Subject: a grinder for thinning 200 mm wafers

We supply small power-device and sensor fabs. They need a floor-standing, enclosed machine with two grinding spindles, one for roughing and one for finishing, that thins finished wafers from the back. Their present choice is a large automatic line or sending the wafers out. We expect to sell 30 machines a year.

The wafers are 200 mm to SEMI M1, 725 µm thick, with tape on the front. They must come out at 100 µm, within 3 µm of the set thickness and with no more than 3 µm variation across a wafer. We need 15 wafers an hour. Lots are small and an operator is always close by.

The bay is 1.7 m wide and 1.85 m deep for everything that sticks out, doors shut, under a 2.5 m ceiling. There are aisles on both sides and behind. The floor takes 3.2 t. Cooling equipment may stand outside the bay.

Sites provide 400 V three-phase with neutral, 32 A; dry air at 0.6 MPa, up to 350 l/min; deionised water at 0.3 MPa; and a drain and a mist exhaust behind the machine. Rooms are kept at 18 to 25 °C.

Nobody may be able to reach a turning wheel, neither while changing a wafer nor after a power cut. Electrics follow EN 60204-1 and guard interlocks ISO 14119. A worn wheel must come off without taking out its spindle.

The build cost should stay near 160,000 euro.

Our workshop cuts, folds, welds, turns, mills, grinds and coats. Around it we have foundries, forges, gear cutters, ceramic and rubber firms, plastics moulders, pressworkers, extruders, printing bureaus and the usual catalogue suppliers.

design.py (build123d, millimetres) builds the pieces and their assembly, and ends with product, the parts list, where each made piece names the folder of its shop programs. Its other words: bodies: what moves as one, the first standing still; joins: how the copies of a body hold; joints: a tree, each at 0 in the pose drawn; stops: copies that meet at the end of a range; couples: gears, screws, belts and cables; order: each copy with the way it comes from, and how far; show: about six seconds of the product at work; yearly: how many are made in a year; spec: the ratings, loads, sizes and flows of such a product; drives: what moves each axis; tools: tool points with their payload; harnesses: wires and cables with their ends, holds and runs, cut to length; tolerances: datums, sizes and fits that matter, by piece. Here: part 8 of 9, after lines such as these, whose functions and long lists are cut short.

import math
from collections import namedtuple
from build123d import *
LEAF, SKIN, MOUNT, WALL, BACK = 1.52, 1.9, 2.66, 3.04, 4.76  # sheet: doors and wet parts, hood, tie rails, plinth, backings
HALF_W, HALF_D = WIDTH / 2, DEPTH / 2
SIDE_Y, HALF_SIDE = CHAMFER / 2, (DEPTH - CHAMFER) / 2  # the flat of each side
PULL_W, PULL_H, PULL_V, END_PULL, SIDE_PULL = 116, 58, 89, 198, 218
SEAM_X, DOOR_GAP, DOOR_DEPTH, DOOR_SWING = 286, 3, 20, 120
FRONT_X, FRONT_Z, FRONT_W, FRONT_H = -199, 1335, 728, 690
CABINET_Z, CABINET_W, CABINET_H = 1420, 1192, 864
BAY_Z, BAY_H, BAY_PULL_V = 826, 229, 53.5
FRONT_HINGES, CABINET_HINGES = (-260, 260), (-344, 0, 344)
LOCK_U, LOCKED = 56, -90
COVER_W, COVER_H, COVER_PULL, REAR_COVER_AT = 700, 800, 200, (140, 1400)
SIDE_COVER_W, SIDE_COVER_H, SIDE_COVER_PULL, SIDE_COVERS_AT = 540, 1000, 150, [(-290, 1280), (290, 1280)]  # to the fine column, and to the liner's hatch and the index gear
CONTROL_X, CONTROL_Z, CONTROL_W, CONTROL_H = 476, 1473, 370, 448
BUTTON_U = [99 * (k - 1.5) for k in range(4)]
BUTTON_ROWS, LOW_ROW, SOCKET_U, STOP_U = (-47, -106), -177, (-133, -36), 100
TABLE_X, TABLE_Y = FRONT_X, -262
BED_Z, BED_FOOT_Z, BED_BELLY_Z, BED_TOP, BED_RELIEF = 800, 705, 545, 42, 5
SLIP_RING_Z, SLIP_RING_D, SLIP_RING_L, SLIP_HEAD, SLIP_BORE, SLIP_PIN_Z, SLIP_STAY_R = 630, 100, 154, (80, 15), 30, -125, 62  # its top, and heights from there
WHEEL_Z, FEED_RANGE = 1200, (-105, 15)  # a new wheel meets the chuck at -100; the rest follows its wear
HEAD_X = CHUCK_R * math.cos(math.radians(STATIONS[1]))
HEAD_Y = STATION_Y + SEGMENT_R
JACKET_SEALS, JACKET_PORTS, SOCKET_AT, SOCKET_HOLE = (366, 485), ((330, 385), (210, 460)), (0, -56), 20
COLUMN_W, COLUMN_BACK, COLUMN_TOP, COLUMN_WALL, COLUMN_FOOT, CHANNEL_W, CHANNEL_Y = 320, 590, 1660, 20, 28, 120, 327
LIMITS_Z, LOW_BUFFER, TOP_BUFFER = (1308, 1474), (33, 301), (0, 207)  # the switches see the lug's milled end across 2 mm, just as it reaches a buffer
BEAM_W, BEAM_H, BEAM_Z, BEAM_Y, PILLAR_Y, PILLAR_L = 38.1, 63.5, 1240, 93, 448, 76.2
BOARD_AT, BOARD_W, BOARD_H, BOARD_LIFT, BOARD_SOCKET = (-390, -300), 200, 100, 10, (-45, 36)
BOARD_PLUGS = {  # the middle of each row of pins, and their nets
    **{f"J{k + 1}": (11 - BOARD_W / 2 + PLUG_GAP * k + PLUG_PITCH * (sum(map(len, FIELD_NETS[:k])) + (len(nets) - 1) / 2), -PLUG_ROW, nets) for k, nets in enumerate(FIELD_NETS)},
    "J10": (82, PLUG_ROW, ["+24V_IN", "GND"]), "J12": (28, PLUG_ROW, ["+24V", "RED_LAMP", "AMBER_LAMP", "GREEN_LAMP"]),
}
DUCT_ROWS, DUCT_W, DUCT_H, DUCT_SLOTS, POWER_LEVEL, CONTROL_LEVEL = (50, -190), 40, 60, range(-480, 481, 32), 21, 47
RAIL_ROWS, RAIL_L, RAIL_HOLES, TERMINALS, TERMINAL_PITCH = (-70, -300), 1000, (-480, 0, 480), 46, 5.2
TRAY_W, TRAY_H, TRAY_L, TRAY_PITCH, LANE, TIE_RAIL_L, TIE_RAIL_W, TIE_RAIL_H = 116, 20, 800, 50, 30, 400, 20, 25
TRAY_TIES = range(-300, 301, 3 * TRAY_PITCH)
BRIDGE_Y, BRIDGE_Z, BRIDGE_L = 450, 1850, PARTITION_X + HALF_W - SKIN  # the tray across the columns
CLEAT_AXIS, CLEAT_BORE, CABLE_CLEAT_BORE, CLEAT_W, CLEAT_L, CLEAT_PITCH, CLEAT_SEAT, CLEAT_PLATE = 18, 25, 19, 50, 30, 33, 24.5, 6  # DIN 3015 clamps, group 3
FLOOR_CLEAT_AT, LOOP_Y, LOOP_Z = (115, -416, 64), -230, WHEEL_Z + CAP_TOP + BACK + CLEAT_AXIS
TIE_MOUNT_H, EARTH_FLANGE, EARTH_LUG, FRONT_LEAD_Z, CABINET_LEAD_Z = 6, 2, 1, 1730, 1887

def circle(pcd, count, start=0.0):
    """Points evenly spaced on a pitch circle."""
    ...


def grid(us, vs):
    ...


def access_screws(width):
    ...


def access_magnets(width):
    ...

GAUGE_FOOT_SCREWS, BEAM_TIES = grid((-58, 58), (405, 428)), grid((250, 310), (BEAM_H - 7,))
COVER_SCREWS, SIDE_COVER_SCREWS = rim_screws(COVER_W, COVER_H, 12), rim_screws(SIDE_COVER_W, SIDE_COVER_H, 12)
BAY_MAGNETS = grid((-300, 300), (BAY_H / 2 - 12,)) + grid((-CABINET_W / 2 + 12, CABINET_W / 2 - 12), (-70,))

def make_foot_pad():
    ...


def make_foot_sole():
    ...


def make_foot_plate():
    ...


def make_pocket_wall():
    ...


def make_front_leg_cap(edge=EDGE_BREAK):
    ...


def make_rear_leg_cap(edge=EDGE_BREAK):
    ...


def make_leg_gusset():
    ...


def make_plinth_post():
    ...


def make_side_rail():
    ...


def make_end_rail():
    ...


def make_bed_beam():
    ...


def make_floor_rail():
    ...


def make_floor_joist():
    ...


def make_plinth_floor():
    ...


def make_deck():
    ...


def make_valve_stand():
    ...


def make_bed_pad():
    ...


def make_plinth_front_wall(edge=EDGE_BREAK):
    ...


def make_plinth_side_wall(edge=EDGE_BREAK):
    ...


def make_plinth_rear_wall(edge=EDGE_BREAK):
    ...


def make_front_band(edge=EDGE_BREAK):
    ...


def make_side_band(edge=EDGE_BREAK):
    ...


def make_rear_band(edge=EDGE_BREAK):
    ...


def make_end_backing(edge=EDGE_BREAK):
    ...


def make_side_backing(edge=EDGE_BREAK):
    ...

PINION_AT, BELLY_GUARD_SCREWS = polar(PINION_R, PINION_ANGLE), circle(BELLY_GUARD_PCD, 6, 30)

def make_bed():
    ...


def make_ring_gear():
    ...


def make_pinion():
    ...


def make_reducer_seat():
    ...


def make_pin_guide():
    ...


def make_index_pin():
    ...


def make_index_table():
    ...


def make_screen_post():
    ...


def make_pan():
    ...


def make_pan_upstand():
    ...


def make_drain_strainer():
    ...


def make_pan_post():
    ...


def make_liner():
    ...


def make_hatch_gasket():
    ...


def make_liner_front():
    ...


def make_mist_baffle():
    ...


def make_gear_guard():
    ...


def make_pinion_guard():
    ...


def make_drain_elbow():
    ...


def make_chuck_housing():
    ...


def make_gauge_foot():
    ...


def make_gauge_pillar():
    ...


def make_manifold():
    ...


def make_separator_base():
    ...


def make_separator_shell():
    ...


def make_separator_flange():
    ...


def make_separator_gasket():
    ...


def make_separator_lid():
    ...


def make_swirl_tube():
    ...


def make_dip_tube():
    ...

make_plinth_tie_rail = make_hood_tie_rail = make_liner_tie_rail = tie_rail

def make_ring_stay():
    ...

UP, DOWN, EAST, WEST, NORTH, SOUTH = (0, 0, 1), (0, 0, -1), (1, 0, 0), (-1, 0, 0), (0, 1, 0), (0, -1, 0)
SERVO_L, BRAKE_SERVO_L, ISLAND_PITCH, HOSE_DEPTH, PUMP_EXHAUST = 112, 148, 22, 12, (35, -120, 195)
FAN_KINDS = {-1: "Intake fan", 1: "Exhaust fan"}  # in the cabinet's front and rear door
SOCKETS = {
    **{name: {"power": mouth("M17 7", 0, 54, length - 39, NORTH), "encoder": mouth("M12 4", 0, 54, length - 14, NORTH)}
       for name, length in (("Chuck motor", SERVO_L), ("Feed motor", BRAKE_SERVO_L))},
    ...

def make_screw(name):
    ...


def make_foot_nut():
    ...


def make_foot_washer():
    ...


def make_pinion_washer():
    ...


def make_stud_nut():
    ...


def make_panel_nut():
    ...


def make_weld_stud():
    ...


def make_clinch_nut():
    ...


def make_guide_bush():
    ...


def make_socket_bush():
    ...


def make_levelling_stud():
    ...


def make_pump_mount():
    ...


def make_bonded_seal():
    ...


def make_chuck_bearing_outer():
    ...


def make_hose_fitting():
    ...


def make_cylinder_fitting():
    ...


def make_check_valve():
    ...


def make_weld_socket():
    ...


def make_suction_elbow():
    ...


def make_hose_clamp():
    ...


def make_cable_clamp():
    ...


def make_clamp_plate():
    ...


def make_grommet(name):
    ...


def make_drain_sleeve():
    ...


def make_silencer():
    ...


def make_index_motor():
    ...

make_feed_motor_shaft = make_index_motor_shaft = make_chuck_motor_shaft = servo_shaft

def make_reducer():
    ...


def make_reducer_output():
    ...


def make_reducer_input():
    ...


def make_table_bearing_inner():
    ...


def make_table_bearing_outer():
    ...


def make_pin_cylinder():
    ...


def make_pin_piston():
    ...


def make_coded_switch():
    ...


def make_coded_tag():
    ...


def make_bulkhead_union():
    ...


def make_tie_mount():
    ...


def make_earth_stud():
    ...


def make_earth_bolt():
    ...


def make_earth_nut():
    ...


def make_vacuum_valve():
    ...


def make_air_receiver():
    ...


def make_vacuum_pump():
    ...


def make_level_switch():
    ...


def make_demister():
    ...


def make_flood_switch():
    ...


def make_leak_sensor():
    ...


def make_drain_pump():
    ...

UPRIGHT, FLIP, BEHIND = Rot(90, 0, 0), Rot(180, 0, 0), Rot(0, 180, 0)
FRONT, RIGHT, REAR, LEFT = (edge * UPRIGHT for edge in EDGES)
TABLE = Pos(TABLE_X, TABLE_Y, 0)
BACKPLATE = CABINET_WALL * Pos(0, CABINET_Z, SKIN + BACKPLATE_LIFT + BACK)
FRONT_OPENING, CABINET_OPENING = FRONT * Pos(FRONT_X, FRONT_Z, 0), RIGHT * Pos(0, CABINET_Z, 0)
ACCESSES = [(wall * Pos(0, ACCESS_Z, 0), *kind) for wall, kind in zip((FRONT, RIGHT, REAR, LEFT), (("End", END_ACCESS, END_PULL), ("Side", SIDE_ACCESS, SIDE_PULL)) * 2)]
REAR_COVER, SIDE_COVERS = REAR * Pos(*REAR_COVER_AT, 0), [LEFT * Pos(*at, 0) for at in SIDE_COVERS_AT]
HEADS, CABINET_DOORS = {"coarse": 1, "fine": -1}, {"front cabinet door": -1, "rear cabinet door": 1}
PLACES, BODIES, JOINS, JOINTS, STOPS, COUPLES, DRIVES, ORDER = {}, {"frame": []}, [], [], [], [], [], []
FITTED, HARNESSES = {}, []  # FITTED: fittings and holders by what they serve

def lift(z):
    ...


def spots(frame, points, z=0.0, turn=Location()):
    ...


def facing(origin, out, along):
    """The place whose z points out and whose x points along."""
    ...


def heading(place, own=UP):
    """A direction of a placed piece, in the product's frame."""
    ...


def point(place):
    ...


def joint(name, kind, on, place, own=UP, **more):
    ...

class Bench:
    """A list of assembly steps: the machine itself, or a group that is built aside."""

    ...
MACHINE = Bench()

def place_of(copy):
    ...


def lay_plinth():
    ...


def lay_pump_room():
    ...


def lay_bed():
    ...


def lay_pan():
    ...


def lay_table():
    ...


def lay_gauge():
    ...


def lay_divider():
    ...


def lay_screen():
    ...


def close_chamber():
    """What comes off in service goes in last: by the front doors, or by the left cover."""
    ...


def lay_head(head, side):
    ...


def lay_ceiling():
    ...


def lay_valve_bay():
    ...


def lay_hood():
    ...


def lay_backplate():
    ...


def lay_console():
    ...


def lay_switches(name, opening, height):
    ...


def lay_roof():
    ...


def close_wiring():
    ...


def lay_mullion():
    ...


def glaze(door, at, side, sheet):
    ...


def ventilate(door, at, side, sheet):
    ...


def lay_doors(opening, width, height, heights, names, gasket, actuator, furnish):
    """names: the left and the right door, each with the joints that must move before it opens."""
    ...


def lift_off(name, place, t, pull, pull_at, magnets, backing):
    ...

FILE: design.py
def lay_covers():
    for turn, way_out in ((0, [(0, 60, 0), (-950, 0, 0)]), (180, [(0, -60, 0), (-TABLE_X, 0, 0), (0, -600, 0)])):  # by the left and by the front panel
        belly = TABLE * lift(BED_BELLY_Z) * Rot(0, 0, turn)
        MACHINE.fit("Belly guard", belly, 10, DOWN, then=way_out)
        MACHINE.fit("Sheet screw", spots(belly, BELLY_GUARD_SCREWS[:3], -WALL, FLIP), 80, then=way_out)
    covers = [("Service cover", REAR_COVER, COVER_PULL, COVER_SCREWS), *[("Side cover", place, SIDE_COVER_PULL, SIDE_COVER_SCREWS) for place in SIDE_COVERS]]
    for k, (name, place, pull_u, screws) in enumerate(covers, 1):
        cover = Bench(f"service cover {k}")
        cover.fit("Hood pull", spots(place, circle(2 * pull_u, 2)), 40, snap=cover.fit(name, place, 50))
        MACHINE.mount(cover, heading(place), 80)
        MACHINE.screws("Cover screw", spots(place, screws))
    lift_off("Bay panel", RIGHT * Pos(0, BAY_Z, 0), SKIN, "Hood pull", grid((-SIDE_PULL, SIDE_PULL), (BAY_PULL_V,)), BAY_MAGNETS, "Bay backing-1")
    for k, (place, kind, width, pull_u) in enumerate(ACCESSES):
        MACHINE.fit(kind + " access frame", place, 80)
        MACHINE.screws("Access screw", spots(place, access_screws(width)))
        lift_off(kind + " access panel", place, WALL, "Plinth pull", grid((-pull_u, pull_u), (PULL_V,)), access_magnets(width), f"{kind} backing-{k // 2 + 1}")


# ================================================================ hoses and cables
Halt = namedtuple("Halt", "name at way reach entry side", defaults=[None])  # an end or a hold; reach: to where the free length starts; side: where a tied bundle lies
Lead = namedtuple("Lead", "kind d cores route")
STAND_OUT = {"M8": 30, "M12": 40, "M17": 52, "M23": 64, "D-sub": 34, "RJ45": 22, "USB-A": 24, "pluggable": 10, "ferrule": 5, "ring": 11}
WIRE_D = {0.25: 1.45, 0.5: 1.7, 1: 2.6, 1.5: 3, 2.5: 3.7, 4: 4.2, 10: 6.2}
WATER_SENSORS = {"level": "Level switch-1", "leak": "Leak sensor-1"}
EARTH, LINES, FAN_SUPPLY = "green-yellow", ("L1", "L2", "L3"), "+24V_FANS"
PHASES, SENSOR_COLOURS = [("U", "brown"), ("V", "black"), ("W", "grey"), ("PE", EARTH)], ("brown", "white", "blue", "black", "grey", "pink", "violet")
THERMISTOR, FLUSH_NETS = [("PTC+", "white"), ("PTC-", "blue")], ["FLUSH_24V", "FLUSH_COIL", "FLUSH_0V", "FLUSH_SWITCH"]
INLET_NETS = ["INLET_COIL", "INLET_0V"]


def sensor_nets(name):
    return [f"{name.upper()}_{core}" for core in ("24V", "SIGNAL", "0V")]


def coded_nets(name):
    return [f"{name.upper()}_{core}" for core in ("24V", "A", "0V", "B")]


def coolant_nets(head):
    return [f"{head.upper()}_FLOW_{core}" for core in ("24V", "SIGNAL")]


def end(copy, label="hose", **more):
    on = FITTED.get(copy, copy)
    kind, plane = SOCKETS[on.rpartition("-")[0]][label]
    family, *size = kind.split()
    place = place_of(on) * plane.location * lift(-HOSE_DEPTH * (kind == "hose 10"))
    entry = {"on": on, "by": {"hose": "fitting", "gland": "screw", "ferrule": family}.get(family, kind), "at": point(place), "out": heading(place), "row": heading(place, EAST)}
    return Halt(f"{copy} {label}", place.position, Vector(heading(place)), STAND_OUT.get(family, 0), entry | ({"pitch": float(size[1])} if family == "ferrule" else {}) | more)


def lug(serves):
    place = place_of(serves) * lift(EARTH_FLANGE)
    entry = {"on": FITTED[serves], "by": "ring M6", "at": point(place), "out": heading(place, EAST), "row": heading(place)}
    return Halt(serves, place.position, Vector(entry["out"]), STAND_OUT["ring"], entry)


def board_end(ref):
    x, y, nets = BOARD_PLUGS[ref]
    place = place_of("Interface board-1") * facing((x, math.copysign(BOARD_H / 2, y), 5), (0, y, 0), EAST)
    return Halt(ref, place.position, Vector(heading(place)), STAND_OUT["pluggable"], {"board": "Interface board-1", "ref": ref, "fitted_in_place": True, "keyed": "coding keys"})


def tie_on(name, copy, at, side, along):
    return Halt(name, Vector(at), Vector(along), 0, {"tie": copy}, Vector(side))


def ties(holder, *places, lane=0, behind=False):
    """Along a tray's lane, or along a rail."""
    base = place_of(holder) * Pos(0, LANE * lane, TIE_RAIL_H if holder.endswith("rail") else -LEAF * behind)
    return [tie_on(f"{holder} {'abc'[lane + 1]}{u}", FITTED[holder], (base * Pos(u, 0, 0)).position, heading(base, DOWN if behind else UP), heading(base, EAST)) for u in places]


def mounts(serves):
    return [tie_on(copy, copy, (place_of(copy) * lift(TIE_MOUNT_H)).position, heading(place_of(copy)), heading(place_of(copy), EAST)) for copy in FITTED[serves]]


def clamp(serves):
    place = place_of(serves) * lift(CLEAT_AXIS)
    return Halt(serves, place.position, Vector(heading(place, NORTH)), 0, {"by": FITTED[serves]})


def fork(name, at, along):
    return Halt(name, Vector(at), Vector(along).normalized(), 0, {})


def beside(grommet, way, distance):
    return place_of(grommet).position + Vector(way) * distance


def through(grommet, way):
    return [beside(grommet, way, distance) for distance in (-12, 12)]


def hose(d, *route):
    return Lead(f"PU hose {d}x{d - 2 if d > 4 else 2.5}", d, [], route)


def cable(kind, d, cores, amps, *route):
    """cores: net and colour, pin by pin."""
    return Lead(kind + " cable", d, [[net, str(pin), str(pin), colour, 0 if colour == EARTH else amps] for pin, (net, colour) in enumerate(cores, 1) if net], route)


def field_cable(ref, *route):
    nets = BOARD_PLUGS[ref][2]
    return cable(f"{len(nets)}x0.25", 4.8 if len(nets) == 4 else 5.8, zip(nets, SENSOR_COLOURS), 0.25, *route, board_end(ref))


def servo_pair(route_of, brake):
    """The power and the encoder cable of a motor; route_of gives the route of each."""
    power = ("6x0.75 screened", 8.1, PHASES + [("BRAKE+", "red"), ("BRAKE-", "blue")]) if brake else ("4x0.75 screened robot", 6.9, PHASES)
    return [cable(*power, 4.4, *route_of("power")), cable("4x0.25 screened robot", 5.3, zip(("+5V", "DATA+", "0V", "DATA-"), SENSOR_COLOURS), 0.1, *route_of("encoder"))]


def drive_end(drive, label):
    return end(f"Servo drive-{drive}", label, fitted_in_place=True, keyed="marker sleeves")


def servo_cables(motor, drive, *route):
    return servo_pair(lambda label: (end(motor, label), *route, drive_end(drive, label)), brake=True)


def harness(name, *leads, after="@backplate"):
    """Merges the leads' routes into a tree. Between two halts a route has the points that lead it, and may state a loop's length and a cover."""
    halts, neighbours, spans, bundle, runs, rounded = {}, {}, {}, {}, [], lambda vector: [round(v, 2) for v in vector]
    for lead in leads:
        stops = [step for step in lead.route if isinstance(step, Halt)]
        for a, b in [*zip(stops, stops[1:]), *zip(stops[1:], stops)]:
            neighbours.setdefault(a.name, set()).add(b.name)
    for lead in leads:  # a fork at which nothing branches only leads the way
        route = [step.at if isinstance(step, Halt) and not step.entry and len(neighbours[step.name]) < 3 else step for step in lead.route]
        marks = [k for k, step in enumerate(route) if isinstance(step, Halt)]
        halts.update({route[k].name: route[k] for k in marks})
        for a, b in zip(marks, marks[1:]):
            pair = route[a].name, route[b].name
            spans.setdefault(pair[::-1] if pair[::-1] in spans else pair, (route[a + 1:b], []))[1].append(lead.d)
    for pair, (_, sizes) in spans.items():
        bundle.update({key: max(bundle.get(key, 0), math.hypot(*sizes) * (1.2 if sizes[1:] else 1)) for key in pair})
    halts = {key: halt._replace(at=halt.at + halt.side * (bundle[key] / 2 + 0.3)) if halt.side else halt for key, halt in halts.items()}
    ends = {key: halt.entry for key, halt in halts.items() if {"out", "board"} & set(halt.entry)}
    for (first, last), (steps, sizes) in spans.items():
        a, b, points = halts[first], halts[last], [Vector(step) for step in steps if not isinstance(step, (int, str))]
        ways = [halt.way * (1 if halt.name in ends else math.copysign(1, halt.way.dot(toward - halt.at))) for halt, toward in ((a, [*points, b.at][0]), (b, [a.at, *points][-1]))]
        curve = Edge.make_spline([a.at + ways[0] * a.reach, *points, b.at + ways[1] * b.reach], tangents=[ways[0], -ways[1]])
        length = next((step for step in steps if isinstance(step, int)), math.ceil(curve.length - 0.2))
        cover = next((step for step in steps if isinstance(step, str)), "ties" if sizes[1:] and length > 160 else None)
        run, duct = {"via": [first, length, *map(rounded, points), last]}, first.split(":")[0]
        runs.append(run)
        if last.startswith(duct + ":"):
            run["in"] = duct
        elif cover:
            run["cover"] = cover
    HARNESSES.append({"name": name, "after": after, "ends": ends, "runs": runs,
                      "holds": {key: {**halt.entry, "at": rounded(halt.at), "along": rounded(halt.way)} for key, halt in halts.items() if key not in ends},
                      "wires": [lead.cores for lead in leads if lead.kind == "wire"],
                      "cables": [{"kind": lead.kind, "d": lead.d, "from": lead.route[0].name, "to": lead.route[-1].name, **({"cores": lead.cores} if lead.cores else {})}
                                 for lead in leads if lead.kind != "wire"]})


def routed(a, b):
    """The route between two ends, each given by its way to the root of the harness."""
    names = [[getattr(step, "name", None) for step in way] for way in (a, b)]
    meeting = next(name for name in names[0] if name and name in names[1])
    return [*a[:names[0].index(meeting)], *b[names[1].index(meeting)::-1]]


def singles(nets, mm2, amps, a, b, pins=(1, 1)):
    """Single wires between neighbouring terminals of two ends, from the pins named onward."""
    colour = lambda net: {"PE": EARTH, "GND>PE": EARTH, "N": "blue", "GND": "white"}.get(net, "black" if net.endswith(LINES) or len(net) == 1 else "violet")
    return [Lead("wire", WIRE_D[mm2], [net, f"{a[0].name}.{pins[0] + k}", f"{b[0].name}.{pins[1] + k}", f"{mm2} mm2 {colour(net)} flex", amps * (net != "PE")], routed(a, b))
            for k, net in enumerate(nets)]


def ducted(halt, side, level):
    """From a unit's terminals through the nearest slot, and along the duct to where both ducts meet on the given side."""
    at, on_plate = (BACKPLATE.inverse() * Pos(halt.at)).position, lambda u, v, w=level: (BACKPLATE * Pos(u, v, w)).position
    row, slot = min(DUCT_ROWS, key=lambda v: abs(v - at.Y)), min(DUCT_SLOTS, key=lambda u: abs(u - at.X))
    forks = [fork(f"Wire duct-{DUCT_ROWS.index(row) + 1}:{u}", on_plate(u + 18 * side, row), NORTH) for u in DUCT_SLOTS[::side] if side * (u - slot) >= 0]
    return [halt, on_plate(slot, row + math.copysign(DUCT_W / 2, at.Y - row), max(level, 24)), *forks, fork("link", on_plate(side * (RAIL_L / 2 + 85), RAIL_ROWS[0]), UP)]


def wire_table():
    """Slip ring and union part what turns from what stands, so no cable or hose is twisted. Each vacuum line falls all the way from its chuck to the separator."""
    gather, leads = end("Slip ring stator-1", "encoder 2"), []
    way = [fork("slip ring", gather.at + gather.way * 105 + (0, 0, -60), gather.way + (0, 0, -1.5)), "braid", clamp("floor clamp"), (290, -502, 360), *through("table in deck", UP)]
    for k, top in enumerate(((-350, -250), (-350, -250, -150), (-350, -250, -150, -100)), 1):
        port, ring_end = end("Table union rotor-1", k, after="Table union rotor-1"), lambda part, label: end(f"Slip ring {part}-1", f"{label} {k}")
        rise = [*through("table in shelf", UP), *ties("riser", *TRAY_TIES, lane=-1), (326, -535, 1800), *ties("top tray", *top, lane=-1)]
        leads += servo_pair(lambda label: (ring_end("stator", label), *way, *rise, drive_end(k, label)), brake=False)
        turning = servo_pair(lambda label: (end(f"Chuck motor-{k}", label), ring_end("rotor", label)), brake=False)
        turning.append(hose(8, end(f"chuck {k} union"), *[port.at + (0, 0, SLIP_RING_L * share) for share in (1, 0.75, 0.4)], port))
        for label, lead in zip(("power", "encoder", "vacuum"), turning):
            harness(f"Chuck {k} {label}", lead, after="@hanger")
        harness(f"Chuck {k} valve", hose(8, end("Table union housing-1", k), end(f"Vacuum valve-{k}")))
    harness("Table", *leads)

def wire_axes():
    harness("Index motor", *servo_cables("Index motor-1", 4, fork("index plugs", (120, 43, 440), (1, -0.4, -0.3)), *ties("beam rail", 120, -20, -160), (315, -565, 575), *through("index in deck", UP),
                                         *through("index in shelf", UP), *ties("riser", *TRAY_TIES), *ties("top tray", -350, -200, -50)))
    way_in = [*ties("bridge", 350, behind=True), *through("feeds in partition", EAST), (355, 390, 1914), *ties("top tray", 350, lane=1)]
    leads = []
    for k, (head, side) in enumerate(HEADS.items(), 1):
        x, drive = TABLE_X + side * HEAD_X, 7 - k
        way = way_in if side > 0 else [*ties("bridge", 0, 100, 200, behind=True), *way_in, *ties("top tray", 300, lane=1)]
        leads += servo_cables(f"Feed motor-{k}", drive, fork(head + " plugs", (x + 18, BRIDGE_Y - 55, 1892), (0.6, 0.75, -0.3)), *way)
        for upper, z in enumerate(LIMITS_Z):  # out through the column's core holes
            leads.append(cable("3x0.14", 3.5, zip(("+24V", "LIMIT", "GND"), SENSOR_COLOURS), 0.02, end(f"Limit switch-{2 * k - 1 + upper}", "lead", pitch=2, after=f"Limit switch-{2 * k}"),
                               (x, TABLE_Y + HEAD_Y + COLUMN_BACK - 25, z - 25 * (not upper)), *mounts(head + " limits")[upper:], (x + 25, BRIDGE_Y + 75, 1885), *way,
                               end(f"Servo drive-{drive}", upper, fitted_in_place=True, keyed="coding keys")))
    harness("Feeds", *leads)


def wire_head(head, side):
    k, on_head = 1 + (side < 0), lambda *points: [Vector(TABLE_X + side * HEAD_X, TABLE_Y + HEAD_Y, WHEEL_Z) + p for p in points]
    loop = [clamp(head + " head clamp"), 520, *on_head((side * 125, LOOP_Y - 195, 510)), "spiral", clamp(head + " liner clamp"), *through(head + " in liner", NORTH)]
    if side > 0:
        loop += [fork("coarse split", beside("coarse in liner", NORTH, 40), NORTH)]
        to_cabinet, to_drop = [(195, 300, 1760), (215, 348, 1848)], [(215, 390, 1630), *ties("drop", 100, *TRAY_TIES[2::-1])]
    else:
        loop += [(-605, 380, 1780), *ties("bridge", -250, *TRAY_TIES[1:], lane=-1)]
        to_cabinet, to_drop = [(185, 530, 1840)], ties("drop", *TRAY_TIES[::-1], lane=1)
    bay = fork(head + " bay", beside(head + " in partition", EAST, 25), EAST)
    hoses = [*loop, *to_drop, bay.at + (-90, 0, 55), *through(head + " in partition", EAST), bay]
    cables = [*loop, *to_cabinet, *through(head + " motor in partition", EAST), fork(head + " inverter", beside(head + " motor in partition", EAST, 22), EAST)]
    valve = end(f"Water valve-{3 - k}")
    harness(head.capitalize() + " head",
            cable("6x2.5 screened robot", 12, PHASES + THERMISTOR, 11, end(f"Spindle socket-{k}", "power"), *cables, end(f"Inverter-{k}", "power")),
            cable("3x0.14 robot", 3.5, zip(sensor_nets("speed"), SENSOR_COLOURS), 0.02, end(f"Speed sensor-{k}", "lead"), *on_head((76, -30, 542), (48, -95, 556)), *cables,
                  end(f"Inverter-{k}", "speed")),
            hose(8, end(head + " wheel union"), *hoses, valve.at + (-85 + 15 * k, 45, 10), valve),
            hose(8, end(head + " air"), *on_head((-102, -88, 500), (-45, -155, 545)), *hoses, end("Air set-1", head)),
            hose(8, end(head + " flow"), *on_head((82, -72, 510), (35, -150, 550)), *hoses, end(head + " flow union")),
            hose(8, end(head + " return"), *on_head((-65, -100, 560)), *hoses, end(head + " flow switch")))
    inside = place_of(f"Spindle socket-{k}") * SOCKETS["Spindle socket"]["cups"][1].location
    cups = [end(f"Spindle socket-{k}", "cups", pins={str(pin): point(cup) for pin, cup in enumerate(spots(inside, circle(9, 6)), 1)})]
    winding = [end(f"Spindle stator-{k}", "lead", pitch=3), *on_head((-37, -39, 493), (-12, -53, 494), (*SOCKET_AT, 510)), *cups]  # with slack to solder the socket
    sizes = [(2.5, 11)] * len(PHASES) + [(0.25, 0.01)] * len(THERMISTOR)  # pin for pin as in the cable
    harness(head.capitalize() + " stator", *[wire for pin, ((net, _), size) in enumerate(zip(PHASES + THERMISTOR, sizes), 1) for wire in singles([net], *size, winding, cups, (pin, pin))],
            after=f"Motor cap-{k}")


def wire_grease(head, side):
    k, (low, high) = 1 + (side < 0), mounts(head + " grease")
    on_slide = lambda *points: [(place_of(f"Slide-{k}") * Pos(side * x, y, z)).position for x, y, z in points]
    (far_low, near_low), (far_high, near_high) = ([end(f"Guide block-{4 * k - n}") for n in pair][::side] for pair in ((3, 2), (1, 0)))
    routes = [[near_low], [*on_slide((80, 226, 205)), low, *on_slide((-85, 226, 190)), far_low], [*on_slide((95, 226, 252)), high, *on_slide((-85, 226, 284)), far_high],
              [*on_slide((100, 234, 270), (55, 236, 298), (18, 243, 308)), end(f"Ball nut-{k}")], [near_high]]
    for outlet, route in enumerate(routes):
        harness(f"{head.capitalize()} grease {outlet + 1}", Lead("PA hose 4x2.5", 4, [], [end(f"Lubricator-{k}", outlet), *route]), after=f"Ball nut-{k}")


def wire_gauge():
    top = BEAM_Z + BEAM_H
    bay = fork("gauge bay", beside("gauge in partition", EAST, 25), EAST)
    way = [*[tie_on(f"beam {y}", "Gauge beam-1", (TABLE_X, TABLE_Y + y, top), UP, NORTH) for y, _ in BEAM_TIES], *through("gauge in liner", NORTH), (TABLE_X, 200, 1395), (TABLE_X, 177, 1470),
           *ties("liner rail", -80, 20, 120), (TABLE_X, 290, 1815), (TABLE_X + 55, 392, 1832), *ties("bridge", 150, 300, lane=1), *ties("drop", *TRAY_TIES[::-1], lane=-1),
           bay.at + (-90, 0, 55), *through("gauge in partition", EAST), bay]
    leads = [hose(8, end("nozzles"), *way, (375, 320, 815), (395, 205, 745), end("Water valve-3"))]
    for k in range(1, 5):
        side = 1 if k < 3 else -1
        pair = fork(f"probes {side}", (TABLE_X + 40 * side, TABLE_Y + 132, top + 8), (-side, 1, 0.1))
        leads.append(hose(4, end(f"Probe body-{k}", "air", after="@gauge"), pair, *way, (350, 330, 835), *ties("bay rail", 170), end(f"Probe throttle-{k}")))
        leads.append(cable("4x0.14 screened", 4.4, zip(("EXCITE+", "SIGNAL+", "EXCITE-", "SIGNAL-"), SENSOR_COLOURS), 0.02, end(f"Probe body-{k}", "lead"), pair, *way,
                           *through("probes in shelf", UP), fork("amplifier", beside("probes in shelf", UP, 16), UP), end("Gauge amplifier-1", k, fitted_in_place=True, keyed="marker sleeves")))
    harness("Gauge", *leads)


def wire_valve_bay():
    inner, below = fork("lock bay", beside("lock in partition", EAST, 22), EAST), fork("under shelf", beside("valves in shelf", DOWN, 20), UP)
    lock = [fork("lock", beside("lock in partition", WEST, 20), EAST), *through("lock in partition", EAST), inner]
    to_board = [below, *through("valves in shelf", UP), fork("board", beside("valves in shelf", UP, 16), UP)]
    rising = [fork("vacuum valves", beside("vacuum in deck", (-0.3, 0, -1), 100), (0.6, 0, 1)), *through("vacuum in deck", UP), (382, -312, 840), *to_board]
    rail = [*ties("shelf rail", 170, 20, -110, -170), (430, -352, 880), *to_board]
    harness("Valves", *[hose(4, end(port), *lock, (345, -350, 855), *ties("bay rail", -170), end("Valve island-1", k)) for k, port in enumerate(("pin out", "pin in"), 1)],
            *[field_cable(f"J{k}", end(f"Vacuum valve-{k}", "coil", keyed="marker sleeves"), *rising) for k in (1, 2, 3)],
            cable("4x0.14", 4, zip(coded_nets("station"), SENSOR_COLOURS), 0.05, end("station switch", "lead"), *lock, *to_board, (350, -240, 1018),
                  end("Terminal strip-1", "station out", fitted_in_place=True)),
            field_cable("J4", end("Pin cylinder-1", "switches"), *lock, *to_board),
            field_cable("J5", end("Valve island-1", "coils"), *rail[2:]),
            field_cable("J6", end("Air set-1", "switch"), (615, 360, 935), *rail),
            *[field_cable(f"J{k + 6}", end(f"Water valve-{k}", "coil", keyed="marker sleeves"), *rail) for k in (1, 2, 3)])
    harness("Water supply", hose(10, end("Inlet valve-1"), end("water manifold")))
    harness("Flush water", hose(8, end("Water valve-4"), end("Flush tee-1")))
    harness("Air supply", hose(10, end("air inlet"), end("Air set-1", "inlet")))
    harness("Pilot air", hose(8, end("Air set-1", "island"), (620, 120, 725), end("Valve island-1", "inlet")))
    harness("Regulator air", hose(4, end("Air set-1", "probes"), end("Probe regulator-1", "inlet")))
    harness("Probe air", hose(4, end("Probe regulator-1", "outlet"), (625, 65, 696), end("Valve island-1", "probes")))
    harness("Air reserve", hose(10, end("Air set-1", "receiver"), *through("receiver in deck", DOWN), end("Air receiver-1")))
    down = [*mounts("release hoses"), (566, -205, 722), *through("release in deck", DOWN), (500, -150, 560), (410, -115, 490), fork("release", (310, -130, 410), (-0.5, -1, -0.4))]
    harness("Release air", *[hose(4, end("release air", k), *down, end(f"Vacuum valve-{k}", "release")) for k in (1, 2, 3)])


def wire_pump_room():
    harness("Chuck suction", hose(10, end("vacuum manifold"), end("separator inlet")))
    harness("Pump suction", hose(10, end("separator outlet"), (420, -210, 580), end("Vacuum pump-1", "inlet")))
    harness("Separator drain", hose(10, end("dip tube"), (520, -275, 550), end("Drain pump-1", "inlet")))
    harness("Waste", hose(10, end("Drain pump-1", "outlet"), *ties("deck rail", -120, 20, 160), end("waste outlet")))
    upper = [fork("pumps bay", beside("pumps in shelf", DOWN, 25), UP), *through("pumps in shelf", UP), fork("terminals", beside("pumps in shelf", UP, 20), UP)]
    way = [fork("pumps", beside("pumps in deck", DOWN, 50), UP), *through("pumps in deck", UP), *upper]
    strip = lambda row: end("Terminal strip-2", row + " out", fitted_in_place=True)
    harness("Pumps", cable("4x1.5", 8, PHASES, 1.1, end("Vacuum pump-1", "mains", pitch=3), *way, strip("pump")),
            cable("4x0.25", 4.8, zip(FLUSH_NETS, SENSOR_COLOURS), 0.25, end("Water valve-4", "coil", keyed="marker sleeves"), (470, 128, 868), *upper, strip("flush")),
            cable("3x0.14", 3.5, zip(sensor_nets("flood"), SENSOR_COLOURS), 0.02, end("Flood switch-1", "lead"), *through("pan in partition", EAST), *mounts("flood"), *upper, strip("flood")),
            cable("2x0.25", 4, zip(INLET_NETS, ("brown", "blue")), 0.21, end("Inlet valve-1", "coil", keyed="marker sleeves"), (490, 640, 905), *mounts("rear wall units"), *upper, strip("inlet")),
            *[cable("2x0.14", 3.2, zip(coolant_nets(head), ("brown", "blue")), 0.01, end(head + " flow switch", "contact", keyed="marker sleeves"), *mounts("rear wall units"), *upper, strip(head)) for head in HEADS],
            cable("2x0.5", 5, [("DRAIN", "brown"), ("GND", "blue")], 0.9, end("Drain pump-1", "lead"), (510, -40, 470), *way, strip("drain")),
            *[cable("3x0.14", 3.5, zip(sensor_nets(row), SENSOR_COLOURS), 0.02, end(sensor, "lead"), *mounts("sensors"), (435, 90, 580), *way, strip(row)) for row, sensor in WATER_SENSORS.items()])


def wire_mains():
    gland, poles = place_of("Mains gland-1"), [*zip(LINES, ("brown", "black", "grey")), ("N", "blue"), ("PE", EARTH)]
    outside = Halt("supply", (gland * lift(38)).position, Vector(SOUTH), 0, {"by": "open", "at": point(gland * lift(38)), "out": SOUTH})
    harness("Mains", cable("5x10", 18.8, poles, 25, outside, Halt("gland", gland.position, Vector(SOUTH), 0, {"by": "Mains gland-1"}),
                           gland.position + (0, -105, 110), end("Isolator block-1", "line")))
    foot = fork("feeder foot", (345, 590, 1015), SOUTH)
    isolator, earth = [end("Isolator block-1", "load"), *mounts("feeder"), "grey sleeve", foot], [end("Earth terminal-1", "line"), foot]
    harness("Feeder", *singles([*LINES, "N"], 10, 25, isolator, [end("Main breaker-1", "line"), foot]), *singles(["PE"], 10, 0, isolator, earth, (5, 1)),
            *singles(["PE"], 10, 0, earth, [lug("shelf earth"), beside("shelf earth", (-1, 0, 0.2), 35), foot], (2, 1)))
    harness("Plinth bond", *singles(["PE"], 10, 0, [lug("partition earth"), (322, 620, 712), lug("deck earth")], [lug("deck earth")]))
    for name, near, points, far in (("Bed bond", "rear deck earth", [(-165, 678, 705), (-197, 665, 780)], "bed earth"), ("Pan bond", "bed's pan earth", [(-649, 205, 850), (-640, 160, 960)], "pan earth")):
        harness(name, *singles(["PE"], 10, 0, [lug(near), *points, lug(far)], [lug(far)]), after="@wet chamber")
    at = lambda copy, label: ducted(end(copy, label), 1, POWER_LEVEL)
    behind = lambda device: [f"{device}_{line}" for line in LINES]
    main, auxiliary, neutral, earth = at("Main breaker-1", "load"), at("Auxiliary breaker-1", "load"), at("Terminal strip-2", "first"), at("Terminal strip-2", "second")
    bar, supply = at("Earth terminal-1", "load"), at("Power supply-1", "mains")
    links = [("Q0", main, at("Auxiliary busbar-1", "in")), ("Q0", at("Auxiliary busbar-1", "out"), at("Contactor-1", "lower")),
             ("K1", at("Contactor-1", "upper"), at("Contactor-2", "upper")), ("K2", at("Contactor-2", "lower"), at("Branch busbar-1", "in"))]
    leads = [wire for device, a, b in links for wire in singles(behind(device), 10, 25, a, b)]
    for k, line in enumerate(behind("Q1"), 1):  # a phase to each pair of servo drives
        first, second = at(f"Servo drive-{2 * k - 1}", "mains"), at(f"Servo drive-{2 * k}", "mains")
        for pin, (net, source, start) in enumerate(((line, at("Branch breaker-1", "load"), k), ("N", neutral, k + 1)), 1):
            leads += singles([net], 2.5, 8, source, first, (start, pin)) + singles([net], 2.5, 4, first, second, (pin + 3, pin))
        leads += singles(["PE"], 2.5, 0, earth, first, (2 * k, 3)) + singles(["PE"], 2.5, 0, earth, second, (2 * k + 1, 3))
    for k in (1, 2):
        inverter = at(f"Inverter-{k}", "mains")
        leads += singles(behind(f"Q{k + 1}"), 2.5, 10, at(f"Branch breaker-{k + 1}", "load"), inverter) + singles(["PE"], 2.5, 0, bar, inverter, (k + 1, 4))
        leads += singles(behind(f"M{k}"), 2.5, 0.01, at(f"Inverter-{k}", "sense"), at(f"Standstill monitor-{k}", "motor"))
    harness("Power", *leads, *singles(["N"], 4, 12, main, neutral, (4, 1)), *singles(["PE"], 4, 0, bar, earth),
            *singles(behind("Q4"), 1.5, 1.1, at("Pump breaker-1", "load"), at("Pump contactor-1", "upper")),
            *singles(behind("K3"), 1.5, 1.1, at("Pump contactor-1", "lower"), at("Terminal strip-2", "pump")),
            *singles(behind("Q5"), 1.5, 0.8, auxiliary, supply), *singles(["PE"], 1.5, 0, earth, supply, (8, 4)))


def wire_controls():
    way = lambda halt: ducted(halt, -1, CONTROL_LEVEL)
    at = lambda copy, label: way(end(copy, label))
    plus, minus, pendant, panel = at("Terminal strip-1", "first"), at("Terminal strip-1", "second"), at("Terminal strip-1", "pendant"), at("Controller-1", "panel")
    link, output = plus[-1], at("Power supply-1", "output")

    # console: one trunk between the rows of buttons
    trunk = [fork(f"console {k}", (CONTROL_X + u - 40, -680, CONTROL_Z + sum(BUTTON_ROWS) / 2), EAST) for k, u in enumerate(BUTTON_U)]
    leaving = [fork("console", trunk[1].at + (-22, 55, 0), NORTH), link.at + (0, -20, 45), link]
    console = lambda copy, column, label="contacts": [end(copy, label), *trunk[column:0:-1], *leaving]
    buttons, overrides, stop = [console(f"Button bezel-{k + 1}", k % 4) for k in range(6)], [console(f"Override base-{k}", k + 1) for k in (1, 2)], console("Stop collar-1", 2)
    leads = []
    for k, (before, button) in enumerate(zip([panel, *buttons], buttons), 1):
        leads += singles(["PANEL_24V"], 0.5, 0.05, before, button) + singles([f"BUTTON{k}"], 0.5, 0.01, button, panel, (2, k + 1))
    for k, (before, pin, override) in enumerate(zip([panel, overrides[0]], (8, 1), overrides), 1):
        leads += singles(["+10V", "AGND"], 0.5, 0.01, before, override, (pin, 1)) + singles([f"OVERRIDE{k}"], 0.5, 0.01, override, panel, (3, k + 9))

    # 24 V: through the buffer, then a channel of the protector to each load; 0 V is earthed at one point
    drives = [at(f"{kind}-{k + 1}", "control") for kind, count in (("Servo drive", 6), ("Inverter", 2)) for k in range(count)]
    protector, channels = at("Circuit protector-1", "supply"), at("Circuit protector-1", "channels")
    units = [("+24V_CONTROL", at("Controller-1", "supply"), 2.5), ("+24V_SAFETY", at("Safety relay-1", "supply"), 1.85), ("+24V_GAUGE", at("Gauge amplifier-1", "supply"), 0.2),
             ("+24V_IN", way(board_end("J10")), 2), ("+24V_SCREEN", console("Screen case-1", 0, "supply"), 0.9), ("+24V_DRIVES", drives[0], 3.4)]
    charge, monitors = at("Supply buffer-1", "input"), [at(f"Standstill monitor-{k}", "signal") for k in (1, 2)]
    leads += singles(["+24V_SUPPLY"], 4, 13.2, output, charge) + singles(["+24V_BUS"], 4, 12.1, at("Supply buffer-1", "output"), protector)
    leads += singles(["GND"], 4, 13.2, output, minus, (2, 1)) + singles(["GND"], 1, 0.05, output, protector, (3, 2)) + singles(["GND"], 4, 1.1, minus, charge, (9, 2))
    leads += singles(["GND>PE"], 4, 0, minus, at("Terminal strip-2", "second"), (11, 11))
    leads += singles(["+24V_MONITORS"], 1, 0.25, channels, monitors[0], (8, 1)) + singles(["GND"], 1, 0.25, minus, monitors[0], (10, 2)) + singles(["+24V_MONITORS", "GND"], 1, 0.13, *monitors, (3, 1))
    for k, (net, unit, amps) in enumerate(units, 1):
        leads += singles([net], 1, amps, channels, unit, (k, 1)) + singles(["GND"], 1, amps, minus, unit, (k + 1, 2))
    leads += singles([FAN_SUPPLY], 1, 1, channels, plus, (len(units) + 1, 1))

    # safety: the stop signal loops through all drives; each chuck, the index drive, and the two heads together have two channels of safe torque off of their own
    torque_off, heads = lambda zone: [f"{zone}_STO_A", f"{zone}_STO_B"], at("Safety relay-1", "heads")
    leads += singles(["QUICK_STOP"], 0.5, 0.1, heads, drives[0], (3, 5)) + singles(torque_off("HEADS"), 0.5, 0.1, heads, drives[4], (1, 3))
    leads += singles(torque_off("INDEX"), 0.5, 0.03, at("Safety relay-1", "index"), drives[3], (1, 3))
    for k, drive in enumerate(drives[:3], 1):
        leads += singles(torque_off(f"CHUCK{k}"), 0.5, 0.03, at("Safety relay-1", "chucks"), drive, (2 * k - 1, 3))
    for a, b in zip(drives, drives[1:]):
        leads += singles(["+24V_DRIVES", "GND"], 1, 3, a, b, (6, 1)) + singles(["QUICK_STOP"], 0.5, 0.1, a, b, (10, 5))
    for a, b in zip(drives[4:], drives[5:]):
        leads += singles(torque_off("HEADS"), 0.5, 0.1, a, b, (8, 3))
    leads += singles(coded_nets("station"), 0.5, 0.05, at("Safety relay-1", "station"), at("Terminal strip-1", "station"))
    leads += singles(["MAINS_TEST", "MAINS_GOOD"], 0.5, 0.01, at("Safety relay-1", "alarm"), at("Supply buffer-1", "alarm"))

    # a wheel's standstill: one channel from its speed sensor, by the inverter, and one from its motor's voltage; its jacket's flow switch enables the inverter
    still = at("Safety relay-1", "standstill")
    for k, (head, inverter, monitor) in enumerate(zip(HEADS, drives[-2:], monitors), 1):
        leads += singles([f"STILL{k}_A"], 0.5, 0.01, inverter, still, (11, 2 * k - 1)) + singles([f"STILL{k}_B"], 0.5, 0.01, monitor, still, (5, 2 * k))
        leads += singles(coolant_nets(head), 0.5, 0.01, inverter, at("Terminal strip-2", head), (12, 1))

    # both stop buttons in series in two channels, two guard locks, two door switches, two contactors with their mirror contacts read back
    stops, relay, coils = at("Safety relay-1", "stops"), at("Safety relay-1", "contactors"), [at(f"Contactor-{k}", "coil") for k in (1, 2)]
    for k, coil in enumerate(coils, 1):
        for net, *link_up in ((f"STOP{k}_OUT", stops, stop, (2 * k - 1, 2 * k - 1)), (f"STOP{k}", stop, pendant, (2 * k, 2 * k + 9)), (f"STOP{k}_IN", pendant, stops, (2 * k + 10, 2 * k)),
                              (f"K{k}_COIL", relay, coil, (k, 1)), (f"MIRROR{k}", relay, coil, (k + 2, 3)), ("GND", *((minus, coil, (8, 2)), (*coils, (2, 2)))[k - 1])):
            leads += singles([net], 1, 0.2, *link_up)
    riser = [*ties("riser", 350, 250, 150, lane=1), link]
    for k, (switch, coil) in enumerate((("Guard lock-1", "UNLOCK"), ("Guard lock-2", "UNLOCK"), ("Door switch-1", "HOLD"), ("Door switch-2", "HOLD")), 1):
        field = [*mounts("front doors"), *through("doors in partition", EAST), *riser[1:]] if k < 3 else [*mounts("cabinet doors"), *mounts("bow"), *riser]
        leads.append(cable("5x0.25", 5.2, zip([f"DOOR{k}_{core}" for core in ("24V", "A", "0V", "B", coil)], SENSOR_COLOURS), 0.25,
                           *routed([end(switch, "lead"), *field], way(end("Safety relay-1", k, fitted_in_place=True)))))
    guards = {"screen": [*mounts("screen lead"), 510, (225, -655, 1595), *through("screen in liner", EAST), *through("screen in partition", EAST), (345, -645, 1540), link],
              "hatch": [*mounts("hatch lead"), (-655, -735, 1718), *mounts("hatch way"), *mounts("front doors"), *through("doors in partition", EAST), *riser[1:]]}
    for guard, field in guards.items():
        leads.append(cable("4x0.14", 4, zip(coded_nets(guard), SENSOR_COLOURS), 0.05, *routed([end(guard + " switch", "lead"), *field], way(end("Safety relay-1", guard, fitted_in_place=True)))))
    leads += singles(INLET_NETS, 0.5, 0.21, at("Controller-1", "inlet"), at("Terminal strip-2", "inlet"))
    leads += [wire for row in (*WATER_SENSORS, "flood") for wire in singles(sensor_nets(row), 0.5, 0.02, at("Controller-1", row), at("Terminal strip-2", row))]
    leads += singles(FLUSH_NETS, 0.5, 0.25, at("Controller-1", "flush"), at("Terminal strip-2", "flush"))
    leads += singles(["K3_COIL", "GND"], 0.5, 0.13, at("Controller-1", "pump"), at("Pump contactor-1", "coil"))
    signals = ["+5V", "0V", "WHEEL_A", "WHEEL_B", "AXIS1", "AXIS2", "AXIS3", "STEP1", "STEP2", "ENABLE"]
    harness("Controls", *leads, *singles(["MIRROR"], 1, 0.01, *coils, (4, 4)), *singles(["SAFE", "RELEASE"], 0.5, 0.01, at("Safety relay-1", "status"), at("Controller-1", "status")),
            *singles(signals, 0.5, 0.05, pendant, at("Controller-1", "pendant")), *singles(["DRAIN", "GND"], 1, 0.9, at("Controller-1", "drain"), at("Terminal strip-2", "drain")),
            cable("3x0.14 screened", 4.1, zip(("RS485_A", "RS485_B", "RS485_0V"), SENSOR_COLOURS), 0.02, *routed(at("Controller-1", "link"), at("Gauge amplifier-1", "link"))),
            field_cable("J12", *routed([end("Lamp stand-1", "lead"), (480, -650, 1860), *riser], way(board_end("J12")))[:-1]), after="@roof")
    cores = [*signals, "STOP1", "STOP1_IN", "STOP2", "STOP2_IN"]
    harness("Pendant", cable("14x0.14 screened", 7, zip(cores, 3 * SENSOR_COLOURS), 0.05, end("Pendant case-1", "lead"), *mounts("pendant"),
                             end("Terminal strip-1", "pendant out", fitted_in_place=True)), after="@roof")


def wire_data():
    def cord(name, kind, d, a, b, bulge):
        harness(name, Lead(kind, d, [], [a, (a.at + b.at) / 2 + (a.way + b.way).normalized() * bulge, b]), after="@roof")

    stations = ["Controller-1", *[f"Servo drive-{k}" for k in range(1, 7)], "Inverter-1", "Inverter-2"]
    for k, (a, b) in enumerate(zip(stations, stations[1:]), 1):
        cord(f"Field bus {k}", "Cat6", 5, end(a, "bus out", keyed="marker sleeves"), end(b, "bus in", keyed="marker sleeves"), 75 if 1 < k < 7 else 110)
    cord("Screen cord", "Cat6", 5, end("Controller-1", "screen", keyed="marker sleeves"), end("Screen case-1", "bus"), 70)
    cord("Board cord", "25x0.14 cable", 7.7, end("Controller-1", "board"),
         Halt("J11", (place_of("Interface board-1") * Pos(*BOARD_SOCKET, 8)).position, Vector(EAST), STAND_OUT["D-sub"], {"board": "Interface board-1", "ref": "J11"}), 125)
    for k in (1, 2):
        cord(f"Data cord {k}", "USB cable", 4, end(f"Data socket-{k}", "back"), end("Screen case-1", k), 110)


def wire_doors():
    root, leads = fork("doors", (400, -50, 1000), (-1, 0, 1)), []
    plus, minus, bond = ([end("Terminal strip-1", row + " out"), root] for row in ("first", "second", "bond"))
    for k, (door, side) in enumerate(CABINET_DOORS.items(), 1):
        way = [*mounts(door), 500, (655, SIDE_Y + 470 * side, 1190), "braid", *mounts(door + " loop"), root]  # the loop hangs along the hinge
        for number, start in zip((1, 2), (0, 1)[::side]):
            lead, pin = [end(f"{FAN_KINDS[side]}-{number}", "lead"), *[(HALF_W - 12, SIDE_Y + 345 * side, 1370)] * start, *way[start:]], 2 * (k - 1) + number
            leads += singles([FAN_SUPPLY], 0.5, 0.25, lead, plus, (1, pin)) + singles(["GND"], 0.5, 0.25, lead, minus, (2, pin))
        leads += singles(["PE"], 2.5, 0, [lug(door + " earth"), *way], bond, (1, k))
    harness("Cabinet doors", *leads, after="@rear cabinet door")


lay_plinth()
lay_pump_room()
lay_bed()
lay_pan()
lay_table()
lay_divider()
lay_gauge()
for head_and_side in HEADS.items():
    lay_head(*head_and_side)
lay_screen()
lay_valve_bay()
lay_hood()
lay_backplate()
lay_console()
lay_switches("Guard lock", FRONT_OPENING, FRONT_H)
lay_switches("Door switch", CABINET_OPENING, CABINET_H)
lay_ceiling()
lay_roof()
close_chamber()
close_wiring()
lay_mullion()
lay_doors(FRONT_OPENING, FRONT_W, FRONT_H, FRONT_HINGES, {"Left door": {"right door": DOOR_SWING}, "Right door": {}}, "Front gasket", "Lock tongue", glaze)
lay_doors(CABINET_OPENING, CABINET_W, CABINET_H, CABINET_HINGES, {"Front cabinet door": {"rear cabinet door": DOOR_SWING}, "Rear cabinet door": {}}, "Cabinet gasket", "Switch target", ventilate)
joint("cabinet lock", "hinge", "rear cabinet door", CABINET_OPENING * Pos(LOCK_U, 0, -3), range=[LOCKED, 0], holds_by=["Lock body-1", "Lock cam-1"])
lay_covers()
wire_table()
wire_axes()
for head_and_side in HEADS.items():
    wire_head(*head_and_side)
    wire_grease(*head_and_side)
wire_gauge()
wire_valve_bay()
wire_pump_room()
wire_mains()
wire_controls()
wire_data()
wire_doors()


def placed(piece, name):
    return [place * piece for place in PLACES[name]]


if __name__ == "__main__":
    assembly = Compound(children=[
        *placed(make_front_leg_cap(), "Front leg cap"),  # Front leg cap
        *placed(make_rear_leg_cap(), "Rear leg cap"),  # Rear leg cap
        *placed(make_plinth_post(), "Plinth post"),  # Plinth post
        *placed(make_floor_rail(), "Floor rail"),  # Floor rail
        *placed(make_floor_joist(), "Floor joist"),  # Floor joist
        PLACES["Plinth floor"][0] * make_plinth_floor(),  # Plinth floor-1
        PLACES["Valve stand"][0] * make_valve_stand(),  # Valve stand-1
        *placed(make_side_rail(), "Side rail"),  # Side rail
        *placed(make_end_rail(), "End rail"),  # End rail
        PLACES["Bed beam"][0] * make_bed_beam(),  # Bed beam-1
        PLACES["Deck"][0] * make_deck(),  # Deck-1
        *placed(make_bed_pad(), "Bed pad"),  # Bed pad
        *placed(make_plinth_tie_rail(), "Plinth tie rail"),  # Plinth tie rail
        *placed(make_earth_stud(), "Earth stud"),  # Earth stud
        *placed(make_pocket_wall(), "Pocket wall"),  # Pocket wall
        *placed(make_foot_plate(), "Foot plate"),  # Foot plate
        *placed(make_leg_gusset(), "Leg gusset"),  # Leg gusset
        PLACES["Plinth front wall"][0] * make_plinth_front_wall(),  # Plinth front wall-1
        *placed(make_end_backing(), "End backing"),  # End backing
        PLACES["Front band"][0] * make_front_band(),  # Front band-1
        *placed(make_plinth_side_wall(), "Plinth side wall"),  # Plinth side wall
        *placed(make_side_backing(), "Side backing"),  # Side backing
        *placed(make_side_band(), "Side band"),  # Side band
        PLACES["Plinth rear wall"][0] * make_plinth_rear_wall(),  # Plinth rear wall-1
        PLACES["Rear band"][0] * make_rear_band(),  # Rear band-1
        *placed(make_foot_washer(), "Foot washer"),  # Foot washer
        *placed(make_foot_nut(), "Foot nut"),  # Foot nut
        *placed(make_levelling_stud(), "Levelling stud"),  # Levelling stud
        *placed(make_foot_pad(), "Foot pad"),  # Foot pad
        *placed(make_foot_sole(), "Foot sole"),  # Foot sole
        PLACES["Deck grommet 20"][0] * make_grommet("Deck grommet 20"),  # Deck grommet 20-1
        *placed(make_grommet("Deck grommet 12"), "Deck grommet 12"),  # Deck grommet 12
        PLACES["Deck grommet 18"][0] * make_grommet("Deck grommet 18"),  # Deck grommet 18-1
        *placed(make_bulkhead_union(), "Bulkhead union"),  # Bulkhead union
        *placed(make_panel_nut(), "Panel nut"),  # Panel nut
        PLACES["Separator shell"][0] * make_separator_shell(),  # Separator shell-1
        PLACES["Weld socket"][0] * make_weld_socket(),  # Weld socket-1
        PLACES["Swirl tube"][0] * make_swirl_tube(),  # Swirl tube-1
        PLACES["Separator base"][0] * make_separator_base(),  # Separator base-1
        PLACES["Separator flange"][0] * make_separator_flange(),  # Separator flange-1
        *placed(make_hose_fitting(), "Hose fitting"),  # Hose fitting
        PLACES["Separator gasket"][0] * make_separator_gasket(),  # Separator gasket-1
        PLACES["Separator lid"][0] * make_separator_lid(),  # Separator lid-1
        PLACES["Dip tube"][0] * make_dip_tube(),  # Dip tube-1
        PLACES["Demister"][0] * make_demister(),  # Demister-1
        PLACES["Check valve"][0] * make_check_valve(),  # Check valve-1
        PLACES["Level switch"][0] * make_level_switch(),  # Level switch-1
        *placed(make_screw("Lid screw"), "Lid screw"),  # Lid screw
        *placed(make_screw("Unit screw"), "Unit screw"),  # Unit screw
        PLACES["Air receiver"][0] * make_air_receiver(),  # Air receiver-1
        *placed(make_pump_mount(), "Pump mount"),  # Pump mount
        PLACES["Vacuum pump"][0] * make_vacuum_pump(),  # Vacuum pump-1
        *placed(make_silencer(), "Silencer"),  # Silencer
        PLACES["Drain pump"][0] * make_drain_pump(),  # Drain pump-1
        PLACES["Cable clamp"][0] * make_cable_clamp(),  # Cable clamp-1
        *placed(make_screw("Clamp screw"), "Clamp screw"),  # Clamp screw
        PLACES["Manifold"][0] * make_manifold(),  # Manifold-1
        *placed(make_vacuum_valve(), "Vacuum valve"),  # Vacuum valve
        PLACES["Suction elbow"][0] * make_suction_elbow(),  # Suction elbow-1
        *placed(make_screw("Manifold screw"), "Manifold screw"),  # Manifold screw
        PLACES["Ring stay"][0] * make_ring_stay(),  # Ring stay-1
        PLACES["Leak sensor"][0] * make_leak_sensor(),  # Leak sensor-1
        *placed(make_tie_mount(), "Tie mount"),  # Tie mount
        PLACES["Bed"][0] * make_bed(),  # Bed-1
        PLACES["Reducer seat"][0] * make_reducer_seat(),  # Reducer seat-1
        PLACES["Reducer"][0] * make_reducer(),  # Reducer-1
        PLACES["Reducer output"][0] * make_reducer_output(),  # Reducer output-1
        PLACES["Reducer input"][0] * make_reducer_input(),  # Reducer input-1
        PLACES["Pinion"][0] * make_pinion(),  # Pinion-1
        PLACES["Pinion washer"][0] * make_pinion_washer(),  # Pinion washer-1
        PLACES["Pinion screw"][0] * make_screw("Pinion screw"),  # Pinion screw-1
        PLACES["Index motor"][0] * make_index_motor(),  # Index motor-1
        PLACES["Index motor shaft"][0] * make_index_motor_shaft(),  # Index motor shaft-1
        *placed(make_screw("Flange screw"), "Flange screw"),  # Flange screw
        PLACES["Hub screw"][0] * make_screw("Hub screw"),  # Hub screw-1
        *placed(make_screw("Guide screw"), "Guide screw"),  # Guide screw
        *placed(make_screw("Bed bolt"), "Bed bolt"),  # Bed bolt
        *placed(make_earth_bolt(), "Earth bolt"),  # Earth bolt
        PLACES["Table bearing inner"][0] * make_table_bearing_inner(),  # Table bearing inner-1
        PLACES["Table bearing outer"][0] * make_table_bearing_outer(),  # Table bearing outer-1
        *placed(make_screw("Bearing ring screw"), "Bearing ring screw"),  # Bearing ring screw
        PLACES["Ring gear"][0] * make_ring_gear(),  # Ring gear-1
        *placed(make_socket_bush(), "Socket bush"),  # Socket bush
        *placed(make_coded_tag(), "Coded tag"),  # Coded tag
        *placed(make_screw("Gear screw"), "Gear screw"),  # Gear screw
        PLACES["Pin cylinder"][0] * make_pin_cylinder(),  # Pin cylinder-1
        PLACES["Pin piston"][0] * make_pin_piston(),  # Pin piston-1
        PLACES["Index pin"][0] * make_index_pin(),  # Index pin-1
        PLACES["Pin guide"][0] * make_pin_guide(),  # Pin guide-1
        PLACES["Guide bush"][0] * make_guide_bush(),  # Guide bush-1
        *placed(make_screw("Cylinder screw"), "Cylinder screw"),  # Cylinder screw
        *placed(make_cylinder_fitting(), "Cylinder fitting"),  # Cylinder fitting
        *placed(make_screw("Bracket screw"), "Bracket screw"),  # Bracket screw
        *placed(make_coded_switch(), "Coded switch"),  # Coded switch
        *placed(make_screw("Sensor screw"), "Sensor screw"),  # Sensor screw
        PLACES["Gauge foot"][0] * make_gauge_foot(),  # Gauge foot-1
        PLACES["Gauge pillar"][0] * make_gauge_pillar(),  # Gauge pillar-1
        *placed(make_pan_post(), "Pan post"),  # Pan post
        PLACES["Pan"][0] * make_pan(),  # Pan-1
        PLACES["Pan upstand"][0] * make_pan_upstand(),  # Pan upstand-1
        PLACES["Drain elbow"][0] * make_drain_elbow(),  # Drain elbow-1
        PLACES["Gear guard"][0] * make_gear_guard(),  # Gear guard-1
        PLACES["Pinion guard"][0] * make_pinion_guard(),  # Pinion guard-1
        PLACES["Liner"][0] * make_liner(),  # Liner-1
        PLACES["Liner tie rail"][0] * make_liner_tie_rail(),  # Liner tie rail-1
        PLACES["Mist baffle"][0] * make_mist_baffle(),  # Mist baffle-1
        *placed(make_screen_post(), "Screen post"),  # Screen post
        *placed(make_weld_stud(), "Weld stud"),  # Weld stud
        PLACES["Liner front"][0] * make_liner_front(),  # Liner front-1
        *placed(make_clamp_plate(), "Clamp plate"),  # Clamp plate
        *placed(make_hose_clamp(), "Hose clamp"),  # Hose clamp
        PLACES["Liner grommet 17"][0] * make_grommet("Liner grommet 17"),  # Liner grommet 17-1
        *placed(make_grommet("Liner grommet 25"), "Liner grommet 25"),  # Liner grommet 25
        PLACES["Liner grommet 5"][0] * make_grommet("Liner grommet 5"),  # Liner grommet 5-1
        PLACES["Hatch gasket"][0] * make_hatch_gasket(),  # Hatch gasket-1
        *placed(make_stud_nut(), "Stud nut"),  # Stud nut
        PLACES["Drain sleeve"][0] * make_drain_sleeve(),  # Drain sleeve-1
        PLACES["Flood switch"][0] * make_flood_switch(),  # Flood switch-1
        *placed(make_clinch_nut(), "Clinch nut"),  # Clinch nut
        *placed(make_bonded_seal(), "Bonded seal"),  # Bonded seal
        *placed(make_screw("Sheet screw"), "Sheet screw"),  # Sheet screw

        PLACES["Drain strainer"][0] * make_drain_strainer(),  # Drain strainer-1
        *placed(make_earth_nut(), "Earth nut"),  # Earth nut
        PLACES["Index table"][0] * make_index_table(),  # Index table-1
        *placed(make_chuck_housing(), "Chuck housing"),  # Chuck housing
        *placed(make_chuck_bearing_outer(), "Chuck bearing outer"),  # Chuck bearing outer
